**Background**

A brand that sells hobby goods online wants a ready-to-fly foldable camera quadcopter for beginners. Customers carry it in a bag, fly it indoors or outdoors in calm, dry weather, and film with it. Most returns come from parcel damage, broken rotor blades and worn motors. The handset is a separate product.

**Goals**

- Folded size, with everything fitted: at most 155 x 105 x 80 mm.
- Mass ready to fly: at most 180 g.
- Flight time: 9 minutes in hover on one 3.7 V battery, at about 18 W.
- The pilot aims the camera in flight, anywhere from level to straight down. On the ground it clears the floor by at least 5 mm at every angle.
- Obstacle sensing on all four sides, as an extra that the customer fits without tools.
- The pilot can tell nose from tail at dusk.
- The customer can swap the battery by hand and a broken blade with one small screwdriver.
- The aircraft survives a 1 m drop in its retail box and stays folded.

**Constraints**

- Volume: 100,000 a year.
- Radio link to the existing handset at 2.4 GHz.
- The battery charges from a USB-C supply of 5 V.
- The maker is a toy moulder with hand assembly. A tool may have two sliding cores at most, and assembly is by hand at plain benches.

## Design

## What 9 minutes of hover asks for

Hover at 18 W for 0.15 h takes 2.7 Wh. A 3.7 V, 1,000 mAh pouch cell holds 3.7 Wh, so 73% of it is used. The cell weighs 18 g.

I aim at 141 g in all, but my count of the pieces comes to about 160 g. I size the rotors for 160 g. The front pair carries about 54% of it, or 43 g per front rotor.

## Rotors sized by hover power

For a given lift, ideal hover power falls as the disc grows. A 100 mm disc would need 124.5/100 = 1.25 times the ideal power of the 124.5 mm disc I choose, and the power budget has no room for that.

Brushed motors are simpler to drive, but their brushes wear out, which is one of the returns to avoid. I take bought 1503 brushless outrunners of 2,750 rpm/V. That constant gives 3.5 mN m per ampere.

I estimate 38 g of lift at 6,100 rpm and 3.8 mN m:

- **Hover in front:** 6,100 x √(43/38) = 6,500 rpm, 4.3 mN m and 1.25 A.
- **Voltage for that:** 6,500/2,750 + 1.25 x 0.52 ohm = 3.0 V.
- **Full throttle at 3.7 V:** about 7,700 rpm and 60 g per rotor, 1.5 times the weight in all.
- **Low cell at 3.3 V:** about 50 g per rotor. A front rotor then has only 16% in hand. The aircraft could sink or tip onto someone, so the controller must land it by itself as soon as the cell sags to 3.5 V under load, which isn't in the model yet. At 3.5 V a front rotor still lifts about 55 g, 28% more than it carries. Release waits for flight tests, on worn cells as well as new ones, to show that the descent ends above 3.3 V. The early landing may cost some of the 9 minutes.

The drivers limit each motor to 3.5 A, or 12 mN m.

## Folding four rotors into one bag pocket

Fixed arms would make the aircraft 305 x 283 mm over the blades, so the arms fold about upright axes. The front ones swing back by 122° and the rear ones forward by 120°.

With all arms at one height, the folded beams would have to lie side by side. Their centres, 2.5 mm apart when stacked, would be at least 9.6 mm apart, which takes the width from 93 to at least 107 mm, over the limit. I stack them instead. The front arms sit 25.6 mm above the rear ones, and a rear rotor stands 24.7 mm above its arm's underside, so it passes 0.9 mm under the open front arm.

The hinge has about 0.2 mm of play over 7.5 mm of hub, which can lift a rear rotor by 0.2/7.5 x 83 = 2.2 mm. Ramps 1.3 mm high on the front arms and a chamfer on the blade bosses therefore lead the rotor through, up to 2.5 mm of lift. A front arm that sags by its own play takes another 0.2/7.5 x 28 = 0.7 mm at the crossing, 2.9 mm in all, so the hinges' play must shrink or the ramps grow. The price is a fixed order: rear arms fold first.

A rigid two-blade rotor laid along a folded front arm would reach 62 mm behind its axis and make the package about 189 mm long. Each blade therefore swings on its own shoulder screw and lies back along its arm. Spin throws it out again.

## Hinge, stop and click

Each arm turns on a hollow post of the lower shell. A screw through the post draws the shells together, so hinge and closure share one fastener. Full lift bends the joint by 0.59 N x 83 mm = 49 N mm. If the post took all of it, its 4.1 mm tube with a 2.2 mm bore would see about 8 MPa, a fifth of the 40 MPa or so at which ABS yields. The notch at its foot, the screw's pull and fatigue have still to be added. A crash is the harder load and needs testing.

The end of the slot in the shell stops the open arm. An acetal leaf clicks into notches in the hub, open and folded. I aim at 0.1 N m. A leaf on free ends gives nearer 0.06 N m, still five times the motor's largest reaction of 12 mN m.

The arm is an ABS channel 9.6 mm wide. Its cover locks into keys on both walls, so the two twist as a closed box, with the motor wires inside.

## A camera that a finger can push

The camera turns about a cross axis 22 mm above the floor. Its farthest corner is 12.9 mm from that axis, so 9 mm stays clear. The front legs are 35 mm long because their arms are the high ones.

A 6 mm gear motor lies on the tilt axis inside the housing. Its gears bear 20 mN m, which a finger reaches with 2 N at a 10 mm lever. A rigid coupling would strip them. The shaft is gripped by a rubber bush instead, meant to slip at about 12 mN m. The same slip is to protect the gears at both end stops, so no position sensor is needed. Tests must show that new and aged bushes slip below 20 mN m.

## Battery, boards and the plug-in head

The body is built in layers: video board and downward camera in the belly, battery above them, main board at 37 mm, deck on top. The battery is a closed cartridge with its own USB-C charger. It slides out at the tail through a moulded tunnel that also walls off the rear motor wires. A latch under its grip frees by pinching, and a rib underneath refuses the pack upside down. The cell has 1.2 mm to swell.

The obstacle head has four infrared emitters and one receiver. The emitters fire in turn, so one receiver can tell the side. The head snaps into a well in the deck, rounded in front and square behind, so it goes in one way only.

A clear light bar with two round eyes marks the nose, lit in blue.

## Wires and current

Hover takes about 5 A. With all drivers at their limit it is 14.9 A, within the cell's 20 C. The 15 A battery plug then has only 1% in hand, so the drivers' limit must come down unless its tolerance is shown to fit. Three wires per motor run through arm and hub to keyed plugs, with slack for the fold. The main board's sockets for the four small leads have two, three, four and five poles, so none can be swapped there. The radio's aerial is a quarter wave at 2.4 GHz, 31 mm.

## Tools for 100,000 a year

This volume pays for injection moulds. Shells, arms, covers and housings are ABS with walls of mostly 1.2 mm, drafted to leave straight-opening tools. The camera and head housings split through their bores, so those need no slides. The camera cradle needs two slides and the battery case one. Blades are PP, which bends before it breaks. Hinge discs and leaves are acetal, because they slide. The camera's faceplate and the barometer's foam are die cut.

## Building and mending it

1. Motors, covers and hinge discs go onto the arms, and the camera into its cradle.
2. The lower shell takes video board, leaves, cradle, arms, tunnel, main board and lights, all but the cradle from above.
3. The upper shell closes it with six screws from below.
4. Blades, head and battery go on last, and these are what the customer can replace.

There are 52 screws, many for hand assembly. I accept them because arms and boards stay replaceable.

## Check against the brief

- **Folded size:** met, 137 x 93 x 72 mm over blades, light bar and receiver, with the blades laid back by hand. Nothing clips them there, so for the bag they need a clip or strap, still to be designed.
- **Mass:** met by estimate at 160 g, though 19 g over my own aim.
- **9 minutes at 18 W:** to be tested. 5 A x 3.7 V is 18.5 W, slightly over, and 9 minutes then use 75% of the cell. The landing at 3.5 V may come before that; the pack then needs a larger cell.
- **Camera aim:** met, 90°, with 9 mm to the floor.
- **Four-sided sensing, fitted without tools:** the head snaps in by hand, so the fitting is met. The one receiver looks upward, so whether it catches echoes from all four sides is to be tested. If not, the head needs receivers that look sideways.
- **Nose visible at dusk:** to be tested. From behind, the body hides the light bar, so the tail may need a lamp of another colour.
- **Battery and blade swaps:** met, by hand and with one screwdriver.
- **1 m drop:** to be tested. Even 0.1 N m holds only 1.2 N at the pod, about 8 g of acceleration on a 16 g arm. The retail box therefore has a tray of moulded pulp, with walls 1 mm outside the folded pods: 86 mm apart at the nose and 81 mm at the tail. An arm can then swing out by only 1/83 rad, or 0.7°. Above the pods the tray widens to 95 mm, which keeps the loose blades in. Release waits for drop tests on every side, which also have to settle how thick the tray's cushion must be.
- **Handset link and USB-C charging:** provided; radio range is to be tested.
- **Two slides per tool, hand assembly:** met; the camera cradle has the most slides, two.
- **Volume:** suited to moulding; tools not costed.

The weak spots are thin lift on a low battery, the 0.9 mm rotor passage and the fixed folding order. The model shows the aircraft without its box tray.

design.py (build123d, millimetres) builds the pieces and their assembly, and ends with product, the parts list, where each made piece names the folder of its shop programs. Its other words: bodies: what moves as one, the first standing still; joins: how the copies of a body hold; joints: a tree, each at 0 in the pose drawn; after: joints that move first; holds_by: the pair that keeps a setting, or hand, or load; stops: copies that meet at the end of a range; followers: pushed along until they touch; cables: drawn only; order: each copy with the way it comes from, and how far; show: about six seconds of the product at work; comes_out: pulls right out; limbs: a latch, tab or flap that bends as part of its piece; yearly: how many are made in a year; spec: the ratings, loads, sizes and flows of such a product; drives: what moves each axis; tools: tool points with their payload; balances: it walks, flies, swims or balances. Part 1 of 3:

FILE: design.py
"""Folding camera quadcopter with four brushless rotors, a tilting nose camera and an infrared obstacle head.

The nose points to -y and the craft's left to +x. It stands on z = 0 with arms and blades open.
"""
import math
from collections import namedtuple
from functools import cache

from build123d import *


# ---------------------------------------------------------------- all mouldings
WALL = 1.2
RIB = 1.0
DRAFT = 1.0  # degrees, outer walls
RIB_DRAFT = 0.6  # degrees, ribs, bosses and arms
PLAY = 0.15  # between mouldings that nest or are cemented
NEST, PILOT_PLAY = 1.0, 0.05  # how far a post, lip or peg enters the piece that it locates, and the play at each flat face of one

# Thread-forming screws: thread, head, head height, pilot hole, clearance hole, counterbore, boss
Screw = namedtuple("Screw", "d head height pilot clear sink boss")
SHELL_SCREW = Screw(1.7, 3.2, 1.4, 1.35, 2.0, 3.6, 4.0)
SMALL_SCREW = Screw(1.4, 2.7, 1.15, 1.1, 1.7, 3.1, 3.4)
MOTOR_SCREW = Screw(1.6, 3.2, 1.3, 1.6, 1.9, 3.6, 5.6)  # ISO 7045 M1.6

# ---------------------------------------------------------------- body
SEAM = 37.5  # height at which the shells meet
TAIL_SEAM = 20.5  # the same behind the skirt's front edge
SKIRT_Y = 26
WAIST = 18.6  # half width
# Plans: corners (x, y, radius) of the left half
NOSE_PLAN = [(0, -68.6, 60), (25.2, -60.2, 3.4), (30, -33, 90), (28, -16, 3.6)]
BODY_PLAN = NOSE_PLAN + [(WAIST, -13, 0.6), (WAIST, SKIRT_Y, 150), (17, 52, 3.6), (0, 56.3, 45)]
CHIN_PLAN = NOSE_PLAN + [(14.5, -11.7, 4)]
NOSE_R, NOSE_CENTRE_Y = 60, -5.4  # arc of the nose's front
DECK_Y, DECK_POLES, DECK_CAMBER_R = (-72, 60), (47.3, 59.7, 55.4, 55.1, 51.2), 160  # the deck's spine is a Bezier curve from nose to tail
BONNET, BONNET_FLANK = [(-66, 14.6, 0.85), (-46, 15.8, 0.55), (-23, 17.3, -0.12)], 3.4  # y, half width, rise over the deck
DECK_EDGE_R = 2.2
TAIL_FACET = [(18.6, 6, 53.6), (12.5, 52, 52), (17.2, 52, 47)]  # three points of the bevel along the tail
RECESS_PLAN = [(12, -68, 1), (13.7, -35.2, 2)]  # floor of the panel sunk into the nose
RECESS_Z, RECESS_SLOPE = 52.6, 3.7  # height at its rear edge; degrees
STUD_X, STUD_Y, STUD_TOP, STUD_D = 11.3, 41.5, 54.8, 7  # two round bosses on the tail
VENTS, VENT_W, VENT_Y, VENT_PITCH = 6, 1.3, (27, 38.5), (2.5, 2.2)  # the slots close up toward the tail
VENT_PANEL_Y, VENT_PANEL_Z = 40.3, 52.3
KEY_Y, KEY_R, KEY_NECK, KEY_ROOT_Y, KEY_GAP = 12, 4.5, 6.2, 19, 0.3  # the power key is a springy tab; a piece of its own, with a seam at its neck
KEY_PIN_Y, KEY_LIFT, KEY_BEND, KEY_Z = 10.5, 0.35, 2.5, 53.6  # its pin stands KEY_LIFT over the switch
KEY_SEAT_Y, KEY_SEAT_Z, KEY_PEG_D = (23.2, 26.6), 52.6, 1.5
CHIN_Z, CHIN_R = 34.6, 2.6
FAIRING = [(30.4, 15.5, -32.6, -24), (36, 21.6, -33.6, -14.6)]  # z, half width, front, rear
BELLY_Z, BELLY_FRONT = 12.4, -34
BELLY = [(BELLY_Z, 12.6, BELLY_FRONT + 0.5, 39), (17.2, 16.9, BELLY_FRONT + 0.4, 47.5), (TAIL_SEAM, 17, BELLY_FRONT + 0.33, 53.4)]
BELLY_TOP_HALF = 17.3
RAMP = [(8, 13.4, BELLY_FRONT + 0.9, -20), (11, 16.3, BELLY_FRONT + 0.8, -20), (18, 16.5, BELLY_FRONT + 0.7, -20)]
RAMP_FOOT_Y, RAMP_SLOPE = -30.2, 47  # its back rises to the belly
BELLY_RIBS, BELLY_RIB_PITCH, BELLY_RIB_END = 5, 4.85, 7.4
BELLY_HOLE_D, BELLY_HOLE_PITCH, BELLY_HOLE_ROWS = 1.7, 4.3, 7
SIDE_VENT_Y, SIDE_VENT_X, SIDE_VENT_L = (-15.4, -2.6), (13.6, 15.5), 4
FLOW_Y, FLOW_RING_D = -13, 9.4  # window of the downward camera
PILOT_HOLE_Y = 15
BELLY_SLOT, BELLY_SLOT_AT, TAIL_SLOT, TAIL_SLOT_Y = (1.2, 3), (13, 11), (5, 1.2), 37.6
KNUCKLE_PLAN = [(11.5, 20, 0), (31, 20, 0), (31, 54, 14), (11.5, 53, 0)]
KNUCKLE_FACE = [(18, 27.4), (31, 31.6)]  # its slanted front
KNUCKLE_Z, KNUCKLE_TOP, KNUCKLE_DOME_R, KNUCKLE_FOOT_R = 9.3, 30, 8, 4.4
FOOT_X, FOOT_Y, FOOT_Z, FOOT_W = 17.3, 45, 1.2, 3
NOSE_SCREW_X, NOSE_SCREW_Y = 22.3, -51.5
BUTTRESS_Y = -41.2  # behind the open front arm's stop
GUIDE_Y, GUIDE_T, RAIL_X, RAIL_FRONT = (-5.8, 7, 21), 1.6, 10, 9  # ribs and rails that carry the battery and its tunnel

# ---------------------------------------------------------------- arms
# pivot x, y; height of the underside; open direction; fold to the detent; further until the pod lands; rotor along and across; elbow; leg: top and tip (along, across)
Arm = namedtuple("Arm", "x y z open fold over length offset elbow leg_top leg_tip hand")
FRONT = Arm(22, -22, 35, -32, 122, 4.2, 82, 6.5, 4.5, (4.6, 7.6), (3, 4), -1)
REAR = Arm(22.5, 38.5, 9.4, 30, 120, 1.4, 83, 8.5, 6.5, (3.8, 7.6), (2.8, 5.8), 1)
ARM_W, ARM_TOP, ROOT_Z, CROWN = 9.6, 9.7, 3.4, 2.0
ROOT_TOP = ARM_TOP + WALL
HUB_R, WAIST_U = 6.5, 16  # the root runs into the beam at WAIST_U
STEP_U, STEP_RUN, STEP_SKEW = 20, 4.5, 32  # the sloping step under the root: where it starts, its run, degrees in plan
CROWN_U, CROWN_SKEW = 18.5, 28
COVER_SCREW_U, COVER_SEAT_Z = (22.5, 55.5), 3.8  # one screw in the step, one in the end of the sunk panel
TONGUE_U, TONGUE_T, COVER_KEY_U = 29.5, 0.9, (34, 48)  # the cover's tongues catch keys on both walls, so that arm and cover twist as a closed box
BEVEL, BEVEL_U = (2, 1.3), (22, 44)  # width and height of the ramps that lead the rear rotors under the open front arms
COVER_PEG_D, COVER_PEG_BACK = 2.0, 16  # locating peg behind the pod
PANEL_U, PANEL_L, PANEL_W, PANEL_DEEP = 47.5, 21.5, 5, 0.8  # sunk panel in the underside
POD_D, POD_H, MOTOR_SEAT_Z, MOTOR_GRIP = 21.6, 9.5, 7.6, 2.4
ROOT_WALL, ROOT_END_U = 2.8, (20, 28)  # the shallow root has thick sides, which end past the step: outer, inner
LEG_COLLAR_Z = 4.4  # the leg runs on inside the pod
POST_D, HUB_BORE, END_PLAY = 4.2, 4.4, 0.1
DISC_SCREW_R, DISC_SCREW_SPREAD, WIRE_ANGLE, WIRE_R = 4.4, 120, 36, 4.3
WIRE_WINDOW, WIRE_SLIT = (1.8, 3.8), 0.7  # in the hinge disc
LEAF_L, LEAF_T, LEAF_H, LEAF_GAP, LEAF_GRIP, LEAF_Z = 21, 0.9, 5.8, 0.35, 0.9, ROOT_Z + 0.3  # detent leaf
DETENT_TIP, DETENT_FLANK, DETENT_DEEP, DETENT_PRELOAD = 0.6, 55, 0.45, 0.25  # 0.1 of the preload takes up the hub's play

# ---------------------------------------------------------------- motors (1503 outrunner) and blades
BELL_D, BELL_Z, MOTOR_H, BELL_TOP_T = 18.8, 2.3, 11.3, 2
STATOR_D, STATOR_Z, STACK, TEETH, POLES = 15, 4, 3, 9, 12
MOTOR_BASE_T, MOTOR_TUBE_D, MOTOR_TUBE_H, MOTOR_BOLT_R = 1.6, 5.4, 8.4, 6.5
SHAFT_D, BEARING_D, BEARING_W = 1.5, 4, 2  # 681X bearings
BLADE_PIVOT_R, BOSS_D, BOSS_H, BOSS_SINK_D, BOSS_SINK = 5.25, 6.4, 5.8, 4.6, 2
SHOULDER_D, BLADE_PLAY, BOSS_WAIST, BOSS_CHAMFER = 2.2, 0.2, 3.1, 0.3
# Blade sections: radius from the pivot, leading edge (y, z), trailing edge (y, z), thickness
BLADE = [(1.6, 2.2, 3.7, -2.2, 2.7, 1.6), (6, 4.6, 4.6, -4.2, 1.8, 1.5), (13, 6.4, 5.1, -7.0, 0.7, 1.3), (22, 6.6, 4.9, -8.8, 0, 1.2),
         (31, 6.2, 4.4, -8.7, 0.1, 1.1), (40, 5.5, 3.7, -7.3, 0.6, 1.0), (49, 4.5, 3.0, -5.2, 1.2, 0.9), (57, 3.2, 2.3, -2.7, 1.6, 0.85)]
BLADE_EDGE, BLADE_CAMBER = 0.6, 0.05
ROTOR_ANGLES = (165, 100, 100, 170)  # front left, front right, rear left, rear right
BLADE_SWING = 129  # to either side, until it meets the other blade's boss
REAR_BLADE_SPLAY = (3, 8)  # the rear blades lie off the chin: with the arm in its detent, and at its stop
ROTOR_SENSE = (-1, 1, 1, -1)  # 1: anticlockwise from above

# ---------------------------------------------------------------- lights
EYE_X, EYE_Z, EYE_D, EYE_FRONT_Y = 18.8, 41.5, 10.4, -65.4
STRIP_Z, STRIP_PROUD = (40.6, 46.2), 1.0
LIGHT_BACK_R = NOSE_R - WALL - 0.3 - RIB
LIGHT_BOARD_Y, LIGHT_BOARD_Z, LIGHT_BOARD = -55.4, 37, (42, 9, 0.8)
LIGHT_RIB_X = 10
LIGHT_END_PLAY = 0.25  # at each end of the light board
LIGHT_PADS = [(4, -2.6), (1.6, -2.6)]  # plus and minus on the light board

# ---------------------------------------------------------------- nose camera
TILT_Y, TILT_Z, TILT_RANGE = -51.5, 22, 90
CAMERA_W, CAMERA_H, CAMERA_FRONT, CAMERA_BACK, CAMERA_R = 25, 18, 7.6, 7, 2.4
FACE_W, FACE_H, FACE_FRONT, FACE_CUT, FACE_T, FACE_MARGIN = 21.8, 16, 10, (4.8, 5.6), 0.25, 0.2
LENS_X, LENS_Y, LENS_D, CAMERA_NOSE = -4.6, -1.8, 5, 3.9
CAMERA_SCREWS, CAMERA_SEAT, SPIGOT_D, SPIGOT_L = [(-8.4, 5.6), (8.4, -5.6)], -2, 3, 0.8  # the front's bosses enter the back's
SENSOR = 8  # the camera modules' square block
LEAD_HOLE_X, LEAD_HOLE = -5.1, (7.4, 4.4)  # passes the plug of the camera's lead, 6 x 3 at most
CHEEK_D, CHEEK_X, CHEEK_T, CHEEK_DOME, CHEEK_CHAMFER, RING_X = 15, 15.5, 2.7, 0.8, 1.1, 12.9
STUB_D, STUB_L, STOP_PIN_R, STOP_PIN_D, STOP_PIN_X = 5.8, 6.2, 4.8, 1.6, 11.4
TILT_MOTOR_D, TILT_MOTOR_X, TILT_FLANGE_T = 6, (-9, 8.6), 1.6
TILT_SHAFT_D, TILT_SHAFT_L = 2, 3.5
BUSH_FLATS, BUSH_BORE, BUSH_L = 3.5, 1.7, 2.8  # the tilt's slip clutch
SADDLE_X = 1
CRADLE_HALF, CRADLE_FRONT, CRADLE_BACK, CRADLE_Z, CRADLE_KNEE = 15.3, -40.3, -34.1, 7.6, 17.4
CRADLE_RIM_HALF, CRADLE_RIM_T = 16.4, 1.6
CRADLE_WINDOW_Y, CRADLE_WINDOW_Z = (-38.8, -36.2), (19, 31)
CRADLE_SCREW_X, CRADLE_SCREW_Y = 9.5, -37.2
CRADLE_PEG, CRADLE_PEG_D = (CRADLE_HALF - 0.75, CRADLE_FRONT + 0.75), 1.2
LEAD_SLOT_X, LEAD_SLOT_W, LEAD_SLOT_Z = -4.3, 5, 20  # way for the camera's leads through cradle and chin

# ---------------------------------------------------------------- obstacle head
HEAD_Y, HEAD_Z = -13.7, 61.7  # its middle, where the halves meet
HEAD_PLAN = [(14, -17, 12.5), (14, 17, 12.5)]
HEAD_BELOW, HEAD_EAVE, HEAD_TOP, HEAD_TOP_INSET = 4.1, 3.2, 7.2, 5.6
HEAD_SEAT_Z, COLLAR_D = 55.9, 20.6
PORT_D, PORT_BOX, PORT_X = 4, 7, 17.5
NECK_Y, WELL, WELL_DEEP, NECK_L = 3, (11.2, 9.2), 9.5, 8  # the head plugs into a well in the deck
HOOK_X, HOOK_W, HOOK_BARB, HOOK_TIP = (4.3, 5.35), 3.6, 0.8, 2.9  # its two snap hooks
HEAD_SCREWS, HEAD_PEGS, HEAD_PEG_D = [(-6, -4.6), (6, -4.6)], [(-7.3, 10.6), (7.3, 10.6)], 1.5
HEAD_BOARD_D, HEAD_BOARD_T, HEAD_BOARD_Z, EMITTER_R = 21.4, 0.8, -1.05, 10.9
RECEIVER, RECEIVER_AT, RECEIVER_PROUD, RECEIVER_PITCH = (6, 3.6), (0.8, -1.2), 1.4, 2.54
RECEIVER_H, RECEIVER_HOLE_D = 3.2, 1.0  # its body, and the holes for its leads in the floor of its pocket
RECEIVER_SEAT = HEAD_TOP + RECEIVER_PROUD - RECEIVER_H
PLUG_PITCH, PLUG_PIN_L = 2.0, 6  # 2 x 2 pins, shorter than the neck round them
HEAD_SOCKET, HEAD_SOCKET_Z = (4.1, 7.5), 48.1  # its width and height, and its seat in the well

# ---------------------------------------------------------------- boards and battery
BOARD_Z, BOARD_T = 37, 1.0
BOARD_HALF = 15
BOARD_PLAN = [(12, -32.2, 1.5), (12, -9.4, 1), (BOARD_HALF, -9.4, 1), (BOARD_HALF, 39.5, 0.5), (13.7, 41, 1), (13.7, 49, 2)]
BOARD_SCREW_X, BOARD_SCREW_Y = 8.5, -29.2
BOARD_PADS = [(12.8, -7.6), (12.8, 7), (12.8, 21), (11.6, 45.5)]  # where it lies on the battery's tunnel, on both sides
BOARD_PEGS, BOARD_PEG_D = [(-BOARD_PADS[1][0], BOARD_PADS[1][1]), BOARD_PADS[3]], 1.55
SWITCH_H, SWITCH_BODY, BUTTON_D, BUTTON_TRAVEL = 4.3, (6, 3.5), 3.5, 0.25
SOCKET_H, LEAD_PLUG_H, BOARD_HOLE_D = 4.5, 6, 2.0
WIFI_PLUGS, WIFI_PLUG_H = [(-4.6, -20.5), (8.4, -20.5)], 3.6  # sockets of the nose camera and of the lead to the main board
LIGHT_SOCKET, TILT_SOCKET, WIFI_SOCKET, HEAD_LEAD_SOCKET = (3, -28.4), (-3.4, -28.4), (7.4, -21.5), (-8.5, -14.2)  # each has a pole count of its own, so that no two leads swap
BATTERY_PLUG_Y, POLE_PITCH = -19, 5
BAROMETER_AT, BAROMETER_FOAM, BAROMETER_FOAM_R = (-10.6, 20.6), (4.5, 7, 3), 0.5
MOTOR_SOCKET_X, MOTOR_SOCKET_Y, MOTOR_PITCH, MOTOR_PLUG_H = 12.9, (-1, 33.5), 2.5, 8.1  # JST EH: middle pin of the front and of the rear motors
AERIAL_PAD, WIFI_AERIAL, AERIAL_L, AERIAL_RISE = (-9.8, 46.5), (-5, 6), 31, 10  # a quarter wave at 2.4 GHz
WIFI, WIFI_Y, WIFI_Z, WIFI_SCREWS = (24.4, 33, 0.8), -8.3, 17.4, [(10, 5.6), (-10, -22.2)]
PACK_HALF, PACK_Z, PACK_TOP, PACK_WALL = 13.8, 22.3, 34.5, 1.0  # leaves the cell 1.2 to swell
PACK_NOSE, PACK_NOSE_HALF, PACK_SHOULDER, PACK_TAPER, PACK_TAIL = -16, 7.4, -7.6, (1.4, 3), 54.2
PACK_PLAY, PACK_LEAD_IN, PACK_TRAVEL, PLUG_GAP = 0.25, 0.5, 72, 0.3  # the shoulders stop the pack PLUG_GAP short of the plug's face
PACK_KEY_X, PACK_KEY_H, PACK_KEY_END = (5, 6.2), 1.0, 10  # a rib underneath: upside down, the pack is refused at the door
GRIP_HALF, GRIP_END, GRIP_RIDGE = 10, 62.4, 0.6
CELL, CELL_Y, CELL_GUARD = (25, 45, 9), 19.3, (20, 3, 5)  # the pouch, and the protection board on its tabs
POLE_Z, PACK_SOCKET = 31, (10, 6, 5)
CHARGER, CHARGER_Y, CHARGER_Z = (24, 10, 0.8), 48.6, 29.4
LATCH_W, LATCH_T, LATCH_ROOT_Y, LATCH_END_Y, BARB, BARB_Y = 14, 1.3, 43.4, 61.8, 0.8, 51.8
SILL_Y, SILL_Z, LATCH_BEND, LATCH_GAP, LATCH_LIFT = BARB_Y + 0.4, PACK_Z - 0.05, 9, 2, 2.8
TUNNEL_HALF, TUNNEL_TOP, TUNNEL_END = PACK_HALF + PACK_PLAY, PACK_TOP + PACK_PLAY, 50.6
TUNNEL_FOOT = REAR.z + LEAF_Z + LEAF_H + 0.1


# ================================================================ shapes that mouldings are built from
def lean(height, degrees=DRAFT):
    return height * math.tan(math.radians(degrees))


def polar(r, degrees):
    return r * math.cos(math.radians(degrees)), r * math.sin(math.radians(degrees))


def both(half):
    """A symmetric plan from its left half."""
    return half + [(-x, y, r) for x, y, r in reversed(half) if x]


def oblong(x0, x1, y0, y1, r=0):
    return [(x0, y0, r), (x1, y0, r), (x1, y1, r), (x0, y1, r)]


def outline(corners, z=0, inset=0):
    """The closed wire round corners (x, y, radius) at height z, moved in by inset."""
    if sum(a[0] * b[1] - a[1] * b[0] for a, b in zip(corners, corners[1:] + corners[:1])) < 0:
        corners = corners[::-1]
    bends = []
    for k, (_, _, radius) in enumerate(corners):
        a, b, c = (Vector(*corners[(k + i) % len(corners)][:2], z) for i in (-1, 0, 1))
        u, v = (b - a).normalized(), (c - b).normalized()
        half = math.atan2(u.cross(v).Z, u.dot(v)) / 2
        inward, convex = Vector(0, 0, 1).cross(u + v).normalized(), math.copysign(1, half)
        b += inward * (inset / math.cos(half))
        r = max(radius - convex * inset, 0.3) if radius else 0
        run = r * abs(math.tan(half))
        bends.append((b - u * run, b + inward * (convex * r * (1 / math.cos(half) - 1)), b + v * run, r))
    edges = []
    for (start, middle, end, r), following in zip(bends, bends[1:] + bends[:1]):
        if r:
            edges.append(Edge.make_three_point_arc(start, middle, end))
        edges.append(Edge.make_line(end, following[0]))
    return Wire(edges)


def taper(corners, *levels):
    """A solid of one plan through levels (z, inset)."""
    return Solid.make_loft([outline(corners, z, inset) for z, inset in sorted(levels)], ruled=True)


def drafted(corners, wide, narrow, inset=0, degrees=DRAFT):
    """A plan that has its size at height wide and is drafted toward narrow."""
    return taper(corners, (wide, inset), (narrow, inset + lean(abs(narrow - wide), degrees)))


def span(a, b):
    return min(a, b), max(a, b)


def brick(x0, x1, y0, y1, z0, z1):
    return Solid.make_box(abs(x1 - x0), abs(y1 - y0), abs(z1 - z0), Plane((min(x0, x1), min(y0, y1), min(z0, z1))))


def rib(x0, x1, y0, y1, root, tip):
    """A rib of this size at its tip, drafted down to its root."""
    return taper(oblong(*span(x0, x1), *span(y0, y1)), (tip, 0), (root, -lean(abs(tip - root), RIB_DRAFT)))


def cone(x, y, z0, z1, d0, d1):
    (z0, d0), (z1, d1) = sorted([(z0, d0), (z1, d1)])
    at = Plane((x, y, z0), x_dir=(math.cos(0.3), math.sin(0.3), 0), z_dir=(0, 0, 1))
    return Solid.make_cylinder(d0 / 2, z1 - z0, at) if d0 == d1 else Solid.make_cone(d0 / 2, d1 / 2, z1 - z0, at)


def pin(x, y, z0, z1, d):
    return cone(x, y, z0, z1, d, d)


def boss(x, y, root, tip, d):
    """A boss, or the core pin of a counterbore: d across at its tip, drafted down to its root."""
    return cone(x, y, root, tip, d + 2 * lean(abs(tip - root), RIB_DRAFT), d)


def rod(start, way, length, d):
    return Solid.make_cylinder(d / 2, length, Plane(start, z_dir=way))


def past(origin, normal, size=70):
    """What lies beyond a plane, near its origin."""
    return Plane(origin, z_dir=normal).location * brick(-size, size, -size, size, 0, size)


def twins(*shapes):
    """Shapes on the left, and their mirror images on the right."""
    return [*shapes, *(shape.mirror(Plane.YZ) for shape in shapes)]


def sides(x, y):
    return [(x, y), (-x, y)]


def hull(levels, wall, top, radius):
    """A tub through levels (z, half width, front, rear), or with wall the room in it, open up to top."""
    rows = []
    for k, (z, half, front, rear) in enumerate(levels):
        z += wall * (1 if k == 0 else 0.45 if top or k < len(levels) - 1 else 0)
        ease = 0.5 if k == 0 else 1
        rows.append((z, half - wall * ease, front + wall, rear - wall * ease))
    rows += [(top[0], top[1] - wall, top[2] + wall, top[3] - wall)] if top else []
    return Solid.make_loft([outline(oblong(-half, half, front, rear, max(radius - wall, 0.4)), z) for z, half, front, rear in rows], ruled=True)


# ================================================================ arms
def arm_place(arm, side, fold=0):
    """Where an arm lies: its origin is on the pivot, level with its underside, and x runs along it."""
    angle = arm.open - arm.hand * fold
    return Location((side * arm.x, arm.y, arm.z), (0, 0, angle if side > 0 else 180 - angle))


def beam_plan(arm, end):
    """Root and beam, from the hub out to end."""
    inner, outer = arm.offset - ARM_W / 2, arm.offset + ARM_W / 2
    touch = lambda x, y, way: polar(HUB_R - 0.2, math.degrees(math.atan2(y, x) + way * (math.acos(HUB_R / math.hypot(x, y)) - 0.1)))
    return [(*touch(WAIST_U, inner, -1), 0), (WAIST_U, inner, 6), (end, inner, 0), (end, outer, 0), (arm.elbow, outer, 4), (*touch(arm.elbow, outer, 1), 0)]


def detent_angles(arm):
    """Where the leaf's nose meets the hub: open and folded."""
    first = 180 - arm.hand * arm.open
    return first, first + arm.fold


def detent_tooth(x, height):
    """Plan of the leaf's nose and of the hub's notches: the tip lies at x and points to +x."""
    half = DETENT_TIP / 2 + height / math.tan(math.radians(DETENT_FLANK))
    return [(x - height, -half, 0), (x, -DETENT_TIP / 2, 0), (x, DETENT_TIP / 2, 0), (x - height, half, 0)]


def disc_screws():
    return [polar(DISC_SCREW_R, WIRE_ANGLE + way * DISC_SCREW_SPREAD) for way in (1, -1)]


def motor_screws():
    return [polar(MOTOR_BOLT_R, 120 * k) for k in range(3)]


def under_step(arm, wall=0):
    """What lies under the root and its sloping step."""
    shift = wall * math.tan(math.atan2(ROOT_Z, STEP_RUN) / 2)
    profile = [(-50, -6), (STEP_RUN + shift, -6), (STEP_RUN + shift, wall - 0.001), (shift, ROOT_Z + wall), (-50, ROOT_Z + wall)]
    with BuildPart() as step:
        with BuildSketch(Plane.XZ):
            Polygon(*profile, align=None)
        extrude(amount=30, both=True)
    return Location((STEP_U, arm.offset, 0), (0, 0, STEP_SKEW)) * step.part


@cache
def arm_skin(arm, wall=0):
    """Hub, beam and pod without the leg, or with wall the channel and cups in them."""
    above = 1 if wall else 0
    with BuildPart() as skin:
        add(drafted(beam_plan(arm, arm.length - 6), ARM_TOP + above, wall, wall - lean(above, RIB_DRAFT), RIB_DRAFT))
        add(boss(0, 0, ARM_TOP + above, wall, 2 * (HUB_R - 1.15 * wall - lean(ARM_TOP, RIB_DRAFT))))
        add(under_step(arm, wall), mode=Mode.SUBTRACT)
        add(cone(arm.length, arm.offset, wall, ARM_TOP + above, POD_D - 2 * wall - 2 * lean(POD_H), POD_D - 2 * wall))
    return skin.part


def leg_section(arm, size, z, inset=0):
    along, across = size[0] / 2, size[1] / 2
    return outline(oblong(arm.length - along, arm.length + along, arm.offset - across, arm.offset + across, 1.1), z, inset)


def leg_core(arm, grow=0):
    """The thick top of the leg is cored out through its collar in the pod."""
    deep = min(arm.z / 3, 8)
    return Solid.make_loft([leg_section(arm, arm.leg_top, -deep - grow, WALL + 0.15 + deep / 40 - grow), leg_section(arm, arm.leg_top, LEG_COLLAR_Z + 0.1, WALL - 0.1 - grow)], ruled=True)


@cache
def arm_body(arm):
    pod = (arm.length, arm.offset)
    bolts = [(pod[0] + x, pod[1] + y) for x, y in motor_screws()]
    seat = COVER_SEAT_Z + 1.4
    peg = (arm.length - COVER_PEG_BACK, arm.offset)
    with BuildPart() as fittings:
        add([rib(0, ROOT_END_U[0], -ARM_W, 2 * ARM_W, 0.3, ARM_TOP), rib(0, ROOT_END_U[1], -ARM_W, arm.offset, 0.3, ARM_TOP)])
        add([drafted(beam_plan(arm, arm.length / 2), ARM_TOP + 1, 0, ROOT_WALL - 0.05, RIB_DRAFT), boss(0, 0, ARM_TOP + 1, 0, 2 * HUB_R - 2 * RIB)], mode=Mode.SUBTRACT)
        add(boss(0, 0, ROOT_Z + 0.3, ARM_TOP, HUB_BORE + 2 * RIB))  # sleeve round the post
        for way in (1, -1):  # bosses for the hinge disc, tied to sleeve and wall
            add(Rot(0, 0, WIRE_ANGLE + way * DISC_SCREW_SPREAD) * rib(2.6, HUB_R, -1.7, 1.7, ROOT_Z + 0.3, ARM_TOP))
        add([rib(u - 2.6, u + 2.6, arm.offset - ARM_W, arm.offset + ARM_W, 0.3, seat) for u in COVER_SCREW_U])
        for way in (1, -1):
            wall, far = arm.offset + way * (ARM_W / 2 - WALL), arm.offset + way * ARM_W
            add([rib(u - WALL / 2, u + WALL / 2, wall - way * TONGUE_T, far, 0.3, ARM_TOP - 0.1) for u in COVER_KEY_U])
            if arm is FRONT:  # keeps the wall's thickness over the ramps
                add(rib(BEVEL_U[0] + 1, PANEL_U, wall - way * RIB, far, 0.3, PANEL_DEEP + WALL))
        add(boss(*peg, 0.3, seat + 1.5, 4))
        add(drafted(oblong(PANEL_U - PANEL_L / 2 - WALL, PANEL_U + PANEL_L / 2 + WALL, arm.offset - ARM_W, arm.offset + ARM_W), 0.3, PANEL_DEEP + WALL))
        for k, (x, y) in enumerate(bolts):
            add(boss(x, y, 0.3, MOTOR_SEAT_Z, MOTOR_SCREW.boss))
            add(Location((*pod, 0), (0, 0, 120 * k)) * rib(MOTOR_BOLT_R, POD_D / 2, -2.2, 2.2, 0.3, MOTOR_SEAT_Z))
            add(Location((*pod, 0), (0, 0, 120 * k)) * rib(0, MOTOR_BOLT_R, -2.2, 2.2, 0.3, LEG_COLLAR_Z))  # ties the leg's collar to the boss
        add(Solid.make_loft([leg_section(arm, arm.leg_top, 0.3, -lean(LEG_COLLAR_Z)), leg_section(arm, arm.leg_top, LEG_COLLAR_Z)], ruled=True))
        add(arm_skin(arm, WALL / 2), mode=Mode.INTERSECT)
    with BuildPart() as part:
        add(arm_skin(arm))
        add(Solid.make_loft([leg_section(arm, arm.leg_tip, -arm.z), leg_section(arm, arm.leg_top, 0)], ruled=True))
        add(arm_skin(arm, WALL), mode=Mode.SUBTRACT)
        add(fittings.part)
        add(leg_core(arm), mode=Mode.SUBTRACT)
        add([hub_bore(), cone(0, 0, ROOT_Z - 0.1, ROOT_Z + 0.35, HUB_BORE + 0.8, HUB_BORE - 0.1),
             *(Rot(0, 0, angle + 180) * drafted(detent_tooth(DETENT_DEEP - HUB_R, 1.5), 0, ARM_TOP + 1, -lean(ARM_TOP, RIB_DRAFT), RIB_DRAFT) for angle in detent_angles(arm)),
             *(pin(x, y, ARM_TOP - 4.6, ARM_TOP + 1, SMALL_SCREW.pilot) for x, y in disc_screws()),
             *(pin(u, arm.offset, -1, seat + 1, SMALL_SCREW.clear) for u in COVER_SCREW_U), pin(*peg, seat - 1.5, ARM_TOP, COVER_PEG_D + PLAY),
             *(pin(x, y, -1, ARM_TOP, MOTOR_SCREW.clear) for x, y in bolts)], mode=Mode.SUBTRACT)
        for sink in arm_sinks(arm):
            add(sink, mode=Mode.SUBTRACT)
        if arm is FRONT:
            add(arm_ramps(arm), mode=Mode.SUBTRACT)
    return part.part


def arm_ramps(arm):
    """Both lower edges are bevelled where the rear rotor passes: its bosses meet no square edge until they stand 2.5 too high."""
    width, height = BEVEL
    edges = [span(arm.offset + way * (ARM_W / 2 - lean(ARM_TOP - height, RIB_DRAFT)), arm.offset + way * 2 * ARM_W) for way in (1, -1)]
    return [taper(oblong(*BEVEL_U, *edge), (1.2 * height, 0.2 * width), (-0.2 * height, -1.2 * width)) for edge in edges]


def hub_bore(grow=0):
    """It tapers as the post does."""
    return boss(0, 0, 0, ARM_TOP + 1, HUB_BORE - 0.1 + 2 * grow)


def arm_sinks(arm, grow=0):
    """Counterbores and the sunk panel in an arm's underside."""
    panel = oblong(PANEL_U - PANEL_L / 2, PANEL_U + PANEL_L / 2, arm.offset - PANEL_W / 2, arm.offset + PANEL_W / 2, 2)
    return [*(boss(u, arm.offset, -1, COVER_SEAT_Z + grow, SMALL_SCREW.sink + 2 * grow) for u in COVER_SCREW_U),
            *(boss(arm.length + x, arm.offset + y, -1, MOTOR_SEAT_Z - MOTOR_GRIP + grow, MOTOR_SCREW.sink + 2 * grow) for x, y in motor_screws()),
            drafted(panel, -0.2, PANEL_DEEP + grow, -grow, 8)]


def crown(arm, wall=0):
    """The arched top of an arm cover, or with wall the hollow under it."""
    half, rise = ARM_W / 2 - 0.25, CROWN
    radius = (half ** 2 + rise ** 2) / (2 * rise)
    end = arm.length - POD_D / 2
    with BuildPart() as arch:
        add(rod((0, arm.offset, ROOT_TOP + rise - radius), (1, 0, 0), arm.length, 2 * (radius - wall)))
        add(brick(0, arm.length, arm.offset - half + wall, arm.offset + half - wall, ARM_TOP - 1 if wall else ROOT_TOP - 0.3, 20), mode=Mode.INTERSECT)
        add(past((CROWN_U + 2 * wall, arm.offset, ROOT_TOP), (*polar(-1, CROWN_SKEW), 1.2)), mode=Mode.SUBTRACT)
        add(past((end - 0.3 - 2 * wall, arm.offset, ROOT_TOP), (1, 0, 1.4)), mode=Mode.SUBTRACT)
    return arch.part


@cache
def cover_body(arm):
    seat = COVER_SEAT_Z + 1.4
    with BuildPart() as part:
        add(drafted(beam_plan(arm, arm.length - 6), ARM_TOP, ROOT_TOP, degrees=3))
        add(crown(arm))
        add(crown(arm, WALL), mode=Mode.SUBTRACT)
        add([pin(0, 0, 0, 20, 2 * (HUB_R + PLAY)), pin(arm.length, arm.offset, 0, 20, POD_D - WALL)], mode=Mode.SUBTRACT)
        add([boss(u, arm.offset, ROOT_TOP + CROWN - 0.8, seat + PILOT_PLAY, SMALL_SCREW.boss) for u in COVER_SCREW_U])  # the screws draw the cover onto both rims
        ends = [TONGUE_U, *(u + way * (WALL / 2 + PILOT_PLAY) for u in COVER_KEY_U for way in (-1, 1)), arm.length - POD_D / 2 - 4]
        for way in (1, -1):
            wall = arm.offset + way * (ARM_W / 2 - WALL - PILOT_PLAY)
            add([rib(u0, u1, wall - way * TONGUE_T, wall, ROOT_TOP + 0.5, ARM_TOP - NEST) for u0, u1 in zip(ends[::2], ends[1::2])])
        add(boss(arm.length - COVER_PEG_BACK, arm.offset, ROOT_TOP + CROWN - 0.8, seat + 1.6, COVER_PEG_D + 0.8))
        add(pin(arm.length - COVER_PEG_BACK, arm.offset, seat - 1, seat + 2, COVER_PEG_D))
        add(cone(arm.length - COVER_PEG_BACK, arm.offset, seat - 1.3, seat - 1, COVER_PEG_D - 0.5, COVER_PEG_D))
        add([pin(u, arm.offset, seat - 1, seat + 5.4, SMALL_SCREW.pilot) for u in COVER_SCREW_U], mode=Mode.SUBTRACT)
    return part.part


def handed(shape, hand):
    with BuildPart() as part:
        add(shape if hand > 0 else shape.mirror(Plane.XZ))
    return part.part


def make_front_left_arm():
    return handed(arm_body(FRONT), -1)


def make_front_right_arm():
    return handed(arm_body(FRONT), 1)


def make_rear_left_arm():
    return handed(arm_body(REAR), 1)


def make_rear_right_arm():
    return handed(arm_body(REAR), -1)


def make_front_left_cover():
    return handed(cover_body(FRONT), -1)


def make_front_right_cover():
    return handed(cover_body(FRONT), 1)


def make_rear_left_cover():
    return handed(cover_body(REAR), 1)


def make_rear_right_cover():
    return handed(cover_body(REAR), -1)


def make_hinge_disc():
    """Closes the hub and bears under the upper shell when the rotor lifts; the wires rise through its window on +x.
    They are pressed in one by one through a slit narrower than they are, and the rim keeps them from under the shell's wall."""
    with BuildPart() as disc:
        with BuildSketch():
            Circle(HUB_R - 0.1)
            Circle(HUB_BORE / 2, mode=Mode.SUBTRACT)
            with Locations((HUB_BORE / 2 + RIB + WIRE_WINDOW[0] / 2, 0)):
                RectangleRounded(*WIRE_WINDOW, 0.8, mode=Mode.SUBTRACT)
                Rectangle(HUB_R, WIRE_SLIT, align=(Align.MIN, Align.CENTER), mode=Mode.SUBTRACT)
            with Locations(*(polar(DISC_SCREW_R, way * DISC_SCREW_SPREAD) for way in (1, -1))):
                Circle(SMALL_SCREW.clear / 2, mode=Mode.SUBTRACT)
        extrude(amount=WALL)
    return disc.part


def make_detent_leaf():
    """A strip held at both ends; its nose, on +x, clicks into the hub's notches."""
    nose = LEAF_GAP + DETENT_DEEP + DETENT_PRELOAD
    with BuildPart() as leaf:
        with BuildSketch() as plan:
            Polygon(*(corner[:2] for corner in detent_tooth(nose, nose)), align=None)
            fillet(plan.vertices().group_by(Axis.X)[-1], 0.2)
            with Locations((-LEAF_T / 2, 0)):
                Rectangle(LEAF_T, LEAF_L)
        extrude(amount=LEAF_H)
    return leaf.part


def swing_room(arm, z0, z1):
    """The slot that a left arm sweeps in the shells; one end is the open arm's stop, the other stays clear."""
    plan, end = beam_plan(arm, 30), arm.fold + arm.over + 2
    at = lambda corner, fold: (*tuple((arm_place(arm, 1, fold) * Pos(corner[0], arm.hand * corner[1])).position)[:2], corner[2])
    corners = [(arm.x, arm.y, 0), *(at(c, 0) for c in plan[:2:-1]), at((45, 0, 0), arm.fold / 3), at((45, 0, 0), arm.fold * 2 / 3), *(at(c, end) for c in plan[2::-1])]
    draft = lean(z1 - z0, RIB_DRAFT)
    return taper(corners, (z0, -0.02 - draft), (z1, -0.02)) if arm is FRONT else taper(corners, (z0, draft - 0.04), (z1, -0.04))


# ================================================================ shells
def deck_height(x, y):
    """The deck falls away from its crest toward nose, tail and sides."""
    t, n = (y - DECK_Y[0]) / (DECK_Y[1] - DECK_Y[0]), len(DECK_POLES) - 1
    return sum(z * math.comb(n, k) * t ** k * (1 - t) ** (n - k) for k, z in enumerate(DECK_POLES)) - x * x / (2 * DECK_CAMBER_R)


def under_deck(half=34):
    """What lies under the deck's cambered surface."""
    step, sag = (DECK_Y[1] - DECK_Y[0]) / (len(DECK_POLES) - 1), half * half / (2 * DECK_CAMBER_R)
    poles = [[(x, DECK_Y[0] + k * step, z + rise) for k, z in enumerate(DECK_POLES)] for x, rise in ((-half, -sag), (0, sag), (half, -sag))]
    return Solid.extrude(Face.make_bezier_surface(poles), (0, 0, -50))


def bonnet():
    """The raised middle of the nose: its sloping flanks run out toward the head."""
    sections = []
    for y, half, rise in BONNET:
        top = [Vector(x, y, deck_height(x, y) + rise) for x in (-half, 0, half)]
        foot = [Vector(way * (half + BONNET_FLANK), y, deck_height(half + BONNET_FLANK, y) + rise - 1.1) for way in (1, -1)]
        sections.append(Wire([Edge.make_three_point_arc(*top), *Wire.make_polygon([top[2], foot[0], foot[0] - Vector(0, 0, 1), foot[1] - Vector(0, 0, 1), foot[1], top[0]], close=False).edges()]))
    edge = deck_height(0, NOSE_CENTRE_Y - NOSE_R)
    return Solid.make_loft(sections) & cone(0, NOSE_CENTRE_Y, edge - 2, edge + 10, 2 * NOSE_R - 0.9, 2 * NOSE_R - 25)


def knuckle(wall, end, radius):
    """The left rear knuckle from the tail seam up or down to end, or with wall the room in it."""
    way = 1 if end > TAIL_SEAM else -1
    start = TAIL_SEAM - way * bool(wall)
    (x0, y0), (x1, y1) = KNUCKLE_FACE
    normal = Vector(y1 - y0, x0 - x1, 0).normalized()
    with BuildPart() as part:
        add(drafted(KNUCKLE_PLAN, start, end - way * wall, wall - lean(bool(wall))))
        rim = part.edges().group_by(Axis.Z)[-1 if way > 0 else 0]
        fillet([e for e in rim if e.center().Y > KNUCKLE_PLAN[0][1] + 3 and e.center().X > KNUCKLE_PLAN[0][0] + 2], radius - wall)
        add(past(Vector(x0, y0, TAIL_SEAM) - normal * wall, normal + Vector(0, 0, way * lean(1, 2))), mode=Mode.SUBTRACT)
        if way < 0:  # the front's lower inner corner is bevelled
            add(past(Vector(x0 - 2, y0, KNUCKLE_Z + 3.2 + 1.5 * wall), normal + Vector(-0.25, 0, -1.1)), mode=Mode.SUBTRACT)
    return part.part


def recess(wall=0):
    """The panel sunk into the nose, with its sloping sides."""
    y = RECESS_PLAN[1][1]
    return Location((0, y, RECESS_Z), (RECESS_SLOPE, 0, 0)) * Pos(0, -y) * taper(both(RECESS_PLAN), (-wall, -0.5 * wall), (5, -3.5 - 1.3 * wall))


def vent_panel(wall=0):
    half = VENTS * VENT_PITCH[1] / 2 + 0.2
    plan = both([(half + 1.4, VENT_Y[0] - 6, 0.8), (half - 0.3, VENT_PANEL_Y, 0.8)])
    return Location((0, VENT_PANEL_Y, VENT_PANEL_Z), (-8.5, 0, 0)) * Pos(0, -VENT_PANEL_Y) * taper(plan, (-wall, -0.7 * wall), (4, -1.4 - wall))


@cache
def upper_skin(wall=0):
    """Deck, nose and knuckle domes down to the tail seam, or with wall the room under them."""
    low = TAIL_SEAM - bool(wall)
    a, b, c = (Vector(p) for p in TAIL_FACET)
    facet = (c - a).cross(b - a).normalized()
    with BuildPart() as skin:
        add(drafted(both(BODY_PLAN), low, 60, wall - lean(SEAM - low)))
        add(Pos(0, 0, -wall) * under_deck(), mode=Mode.INTERSECT)
        fillet([e for e in skin.edges() if e.bounding_box().min.Z > SEAM], DECK_EDGE_R - wall)
        if not wall:
            add(bonnet())
        add(twins(past((a + b + c) / 3 - facet * wall, facet, 45) & brick(0, 30, -10, 60, 30, 60)), mode=Mode.SUBTRACT)
        add(twins(knuckle(wall, KNUCKLE_TOP, KNUCKLE_DOME_R)))
        add([recess(wall), vent_panel(wall)], mode=Mode.SUBTRACT)
    return skin.part


def light_window(grow=0.1):
    """The opening for the light bar."""
    front, back = NOSE_PLAN[0][1] - 3, LIGHT_BOARD_Y - 2.2
    with BuildPart() as window:
        add(brick(-EYE_X, EYE_X, front, back, STRIP_Z[0] - grow, STRIP_Z[1] + grow))
        add(twins(rod((EYE_X, front, EYE_Z), (0, 1, 0), back - front, EYE_D + 2 * grow)))
    return window.part


def nose_lip(grow=0):
    """Round the eyes the lower shell rises to their middle."""
    return brick(-30, 30, NOSE_PLAN[0][1] - 3, LIGHT_BOARD_Y - 0.6 + grow, SEAM - 1, EYE_Z)


def upper_notches():
    """What the upper shell's rim leaves open: the lower shell's place, the front arms' slots, the lights and the battery's door."""
    return [taper(oblong(-40, 40, -80, SKIRT_Y), (10, -lean(SEAM - 10)), (SEAM, 0)), nose_lip(), light_window(),
            *twins(swing_room(FRONT, SEAM - 1, FRONT.z + ROOT_TOP + 2 * END_PLAY)),
            taper(oblong(-TUNNEL_HALF, TUNNEL_HALF, TUNNEL_END - 2, 70), (TAIL_SEAM - 2, -lean(PACK_TOP - TAIL_SEAM, RIB_DRAFT)), (TUNNEL_TOP, 0))]


def post_top(arm):
    return arm.z + ROOT_TOP + 2 * END_PLAY


def key_plan(gap=0):
    with BuildSketch() as plan:
        with Locations((0, KEY_Y)):
            Circle(KEY_R + gap)
            Rectangle(KEY_NECK + 2 * gap, KEY_ROOT_Y - KEY_Y - 0.1 + gap, align=(Align.CENTER, Align.MIN))
    return plan.sketch


def make_power_key():
    """The end of its springy tail is cemented under the deck, and its pin stands over the switch."""
    half = KEY_NECK / 2
    with BuildPart() as key:
        extrude(key_plan().moved(Pos(0, 0, KEY_Z)), amount=3)
        add(under_deck(), mode=Mode.INTERSECT)
        add([brick(-half, half, KEY_ROOT_Y - 1.3, KEY_ROOT_Y - 0.1, KEY_SEAT_Z, KEY_Z), brick(-half, half, KEY_ROOT_Y - 1.3, KEY_SEAT_Y[1], KEY_SEAT_Z - WALL, KEY_SEAT_Z),
             boss(0, KEY_PIN_Y, KEY_Z, BOARD_Z + BOARD_T + SWITCH_H + KEY_LIFT, 2.2)])
        add(pin(0, sum(KEY_SEAT_Y) / 2, KEY_SEAT_Z - WALL, KEY_SEAT_Z, KEY_PEG_D + PLAY), mode=Mode.SUBTRACT)
        with BuildSketch(Plane.XY.offset(deck_height(0, KEY_Y) - 0.3)):  # the power sign
            with Locations((0, KEY_Y)):
                Circle(3.1)
                Circle(2.5, mode=Mode.SUBTRACT)
                Rectangle(3, 4, align=(Align.CENTER, Align.MIN), mode=Mode.SUBTRACT)
                Rectangle(0.6, 3.4, align=(Align.CENTER, Align.MIN))
        extrude(amount=2, mode=Mode.SUBTRACT)
    return key.part


def deck_openings():
    """Vent slots, the power key's place and the head's well."""
    top, low = HEAD_SEAT_Z + 1, VENT_PANEL_Z - 3
    with BuildPart() as openings:
        with BuildSketch(Plane.XY.offset(low)):
            for k in range(VENTS):
                front, rear = ((k - (VENTS - 1) / 2) * pitch for pitch in VENT_PITCH)
                Polygon((front - VENT_W / 2, VENT_Y[0]), (front + VENT_W / 2, VENT_Y[0]), (rear + VENT_W / 2 - 0.05, VENT_Y[1]), (rear - VENT_W / 2 + 0.05, VENT_Y[1]), align=None)
            add(key_plan(KEY_GAP))
        extrude(amount=top - low)
        add(taper(well_plan(), (top, -1.5), (HEAD_SEAT_Z - 0.4, -lean(WELL_DEEP, RIB_DRAFT)), (HEAD_SEAT_Z - WELL_DEEP - 1, 0)))
    return openings.part


def well_plan():
    """Round in front and square behind, so that the head goes in one way only."""
    y = HEAD_Y + NECK_Y
    return both([(WELL[0] / 2, y - WELL[1] / 2, 2.6), (WELL[0] / 2, y + WELL[1] / 2, 0.4)])

def socket_post():
    """Holds the head's socket in the middle of the well, so that the walls which guide the head also place it.
    It stands on a bridge from the rear wall, and its slot passes the socket's lead and plug.."""
    y, foot, pocket = HEAD_Y + NECK_Y, HEAD_SEAT_Z - WELL_DEEP, HEAD_SOCKET[0] / 2 + PILOT_PLAY
    half = HEAD_SOCKET[0] / 2 + WALL
    with BuildPart() as post:
        add([rib(-half, half, y - half, y + half, foot, HEAD_SEAT_Z - 2), brick(-half, half, y, y + WELL[1] / 2 + WALL / 2, foot, foot + WALL)])
        add([rib(-pocket, pocket, y - pocket, y + pocket, HEAD_SEAT_Z, HEAD_SOCKET_Z), rib(-1.5, 1.5, y - WELL[1], y + 1.5, HEAD_SEAT_Z, foot - 0.1)], mode=Mode.SUBTRACT)
    return post.part


def stud():
    """The left round boss on the tail, with the skirt that runs into deck and bevel."""
    r = STUD_D / 2
    with BuildPart() as part:
        with BuildSketch(Plane.XZ):
            Polygon((0, 0), (0, -6.2), (r + 1.8, -6.2), (r + 1.7, -3.2), (r + 0.7, -1), (r + 0.05, -1), (r, 0), align=None)
        revolve(axis=Axis.Z)
    return Pos(STUD_X, STUD_Y, STUD_TOP) * part.part


def make_upper_shell():
    roof = 58
    with BuildPart() as fittings:
        add(twins(*(boss(arm.x, arm.y, roof if arm is FRONT else KNUCKLE_TOP, post_top(arm), POST_D + 1.7) for arm in (FRONT, REAR))))
        for way in (1, -1):  # keep the front detent leaves in their slots
            y = FRONT.y + way * (LEAF_L / 2 - LEAF_GRIP)
            add(twins(rib(leaf_x(FRONT) - LEAF_T + 0.1, leaf_x(FRONT) + 2.8, y - WALL / 2, y + WALL / 2, roof, leaf_z(FRONT) + LEAF_H + 0.1)))
        add(twins(boss(NOSE_SCREW_X, NOSE_SCREW_Y, roof, SEAM, SHELL_SCREW.boss), rib(NOSE_SCREW_X, 30, NOSE_SCREW_Y - WALL / 2, NOSE_SCREW_Y + WALL / 2, roof, SEAM + NEST + 0.1)))
        add(twins(rib(NOSE_SCREW_X - WALL / 2, 30, BUTTRESS_Y - WALL / 2, BUTTRESS_Y + WALL / 2, roof, SEAM + NEST + 0.1),
                  rib(NOSE_SCREW_X - WALL / 2, NOSE_SCREW_X + WALL / 2, NOSE_SCREW_Y, BUTTRESS_Y + WALL / 2, roof, SEAM + NEST + 0.1)))  # leads the stop's load into the nose screw
        add(twins(rib(LIGHT_RIB_X - WALL / 2, LIGHT_RIB_X + WALL / 2, LIGHT_BOARD_Y - 2, LIGHT_BOARD_Y + 2, roof, LIGHT_BOARD_Z + LIGHT_BOARD[1] + 0.1)))
        add(twins(*(rib(x + 0.6, WAIST, y - WALL / 2, y + WALL / 2, roof, BOARD_Z + BOARD_T) for x, y in (BOARD_PADS[0], *BOARD_PADS[2:]))))  # hold main board and tunnel down
        add(drafted(well_plan(), roof, HEAD_SEAT_Z - WELL_DEEP, -WALL - 0.1, RIB_DRAFT))
        add([rib(-KEY_NECK / 2, KEY_NECK / 2, *KEY_SEAT_Y, roof, KEY_SEAT_Z), pin(0, sum(KEY_SEAT_Y) / 2, KEY_SEAT_Z - WALL, KEY_SEAT_Z, KEY_PEG_D)])  # seat of the power key
        add(upper_skin(WALL / 2), mode=Mode.INTERSECT)
    with BuildPart() as shell:
        add(upper_skin())
        add(cone(0, HEAD_Y, HEAD_SEAT_Z - 0.9, HEAD_SEAT_Z, COLLAR_D + 1, COLLAR_D))
        add(twins(stud()))
        add(twins(boss(STUD_X, STUD_Y, STUD_TOP + 1, STUD_TOP - 0.8, STUD_D - 2)), mode=Mode.SUBTRACT)
        add(upper_skin(WALL), mode=Mode.SUBTRACT)
        for notch in upper_notches():
            add(notch, mode=Mode.SUBTRACT)
        add(fittings.part)
        add(deck_openings(), mode=Mode.SUBTRACT)
        add(socket_post())
        add(twins(*(boss(arm.x, arm.y, post_top(arm) - 0.1, post_top(arm) + NEST, POST_D - 0.1 + PLAY) for arm in (FRONT, REAR))), mode=Mode.SUBTRACT)  # the hinge posts' tips nest here
        add(twins(*(pin(arm.x, arm.y, post_top(arm) - 1, post_top(arm) + 6.4, SHELL_SCREW.pilot) for arm in (FRONT, REAR)),
                  pin(NOSE_SCREW_X, NOSE_SCREW_Y, SEAM - 1, SEAM + 6, SHELL_SCREW.pilot)), mode=Mode.SUBTRACT)
    return shell.part


@cache
def lower_skin(wall=0):
    """Chin, belly and knuckles, the first two taller than the shell's rim, or with wall the room in them."""
    top, back = EYE_Z + 1 + wall, Vector(0, *polar(1, RAMP_SLOPE - 90))
    with BuildPart() as chin:
        add(drafted(both(CHIN_PLAN), top, CHIN_Z + wall, wall - lean(top - SEAM)))
        fillet(chin.edges().group_by(Axis.Z)[0], CHIN_R - wall)
    with BuildPart() as skin:
        add(chin.part)
        add(hull(BELLY, wall, (top + 1, BELLY_TOP_HALF, BELLY_FRONT, BELLY[-1][3] + 0.3), 2))
        add(hull([(z + wall, *rest) for z, *rest in FAIRING[:1]] + [(FAIRING[1][0] + wall, *FAIRING[1][1:])], wall, None, 4.2))
        add(hull(RAMP, wall, None, 1.3) - past(Vector(0, RAMP_FOOT_Y, RAMP[0][0]) - back * wall, back))
        add(twins(knuckle(wall, KNUCKLE_Z, KNUCKLE_FOOT_R)))
    return skin.part


def lower_notches(drop=0):
    """What lies above the lower shell's rim."""
    with BuildPart() as front:
        add(brick(-50, 50, -90, 80, SEAM - drop, 70))
        add(nose_lip(-0.05) & brick(-50, 50, -90, 0, 0, EYE_Z - drop), mode=Mode.SUBTRACT)
    with BuildPart() as rear:
        add(taper(oblong(-50, 50, SKIRT_Y + 1, 80), (TAIL_SEAM - drop, 0), (70, -lean(70 - TAIL_SEAM))))
    return [front.part, rear.part, light_window(), *twins(swing_room(REAR, REAR.z + ROOT_Z - 2 * END_PLAY, TAIL_SEAM + 1))]


def shell_screws():
    """x, y and the height of the seat of the three screws on the left that draw the shells together."""
    return [(FRONT.x, FRONT.y, post_top(FRONT) - 9.2), (REAR.x, REAR.y, post_top(REAR) - 9.2), (NOSE_SCREW_X, NOSE_SCREW_Y, SEAM - 1.2)]


def lower_sinks(grow=0):
    return twins(*(boss(x, y, z - 6, z + grow, SHELL_SCREW.sink + 2 * grow) for x, y, z in shell_screws()))


def belly_openings():
    low, high = BELLY_Z - 2, BELLY_Z + WALL + 0.5
    spots = [((k - (BELLY_RIBS - 2) / 2) * BELLY_RIB_PITCH, BELLY_RIB_END - 3.4 - row * BELLY_HOLE_PITCH) for k in range(BELLY_RIBS - 1) for row in range(BELLY_HOLE_ROWS)]
    return [*(pin(x, y, low, high, BELLY_HOLE_D) for x, y in spots if math.hypot(x, y - FLOW_Y) > FLOW_RING_D / 2 + 1.3),
            pin(0, FLOW_Y, low, high, LENS_D + 0.2), pin(0, PILOT_HOLE_Y, low, high, BELLY_HOLE_D),
            brick(-TAIL_SLOT[0] / 2, TAIL_SLOT[0] / 2, TAIL_SLOT_Y - TAIL_SLOT[1] / 2, TAIL_SLOT_Y + TAIL_SLOT[1] / 2, low, high),
            *twins(Pos(*BELLY_SLOT_AT) * brick(-BELLY_SLOT[0] / 2, BELLY_SLOT[0] / 2, -BELLY_SLOT[1] / 2, BELLY_SLOT[1] / 2, low, BELLY[1][0])),
            *twins(*(brick(*SIDE_VENT_X, y - SIDE_VENT_L / 2, y + SIDE_VENT_L / 2, low, BELLY[1][0] + 1.5) for y in SIDE_VENT_Y))]


def lead_notch(front=CRADLE_FRONT - 2):
    """The camera's leads pass through the cradle into the belly, and up through the chin."""
    return taper(oblong(LEAD_SLOT_X - LEAD_SLOT_W / 2, LEAD_SLOT_X + LEAD_SLOT_W / 2, front, BELLY_FRONT + 3), (LEAD_SLOT_Z, 0), (SEAM, -0.3))


def leaf_x(arm):
    """The face of the detent leaf that looks at a left hub."""
    return arm.x - HUB_R - LEAF_GAP


def leaf_z(arm):
    return arm.z + LEAF_Z
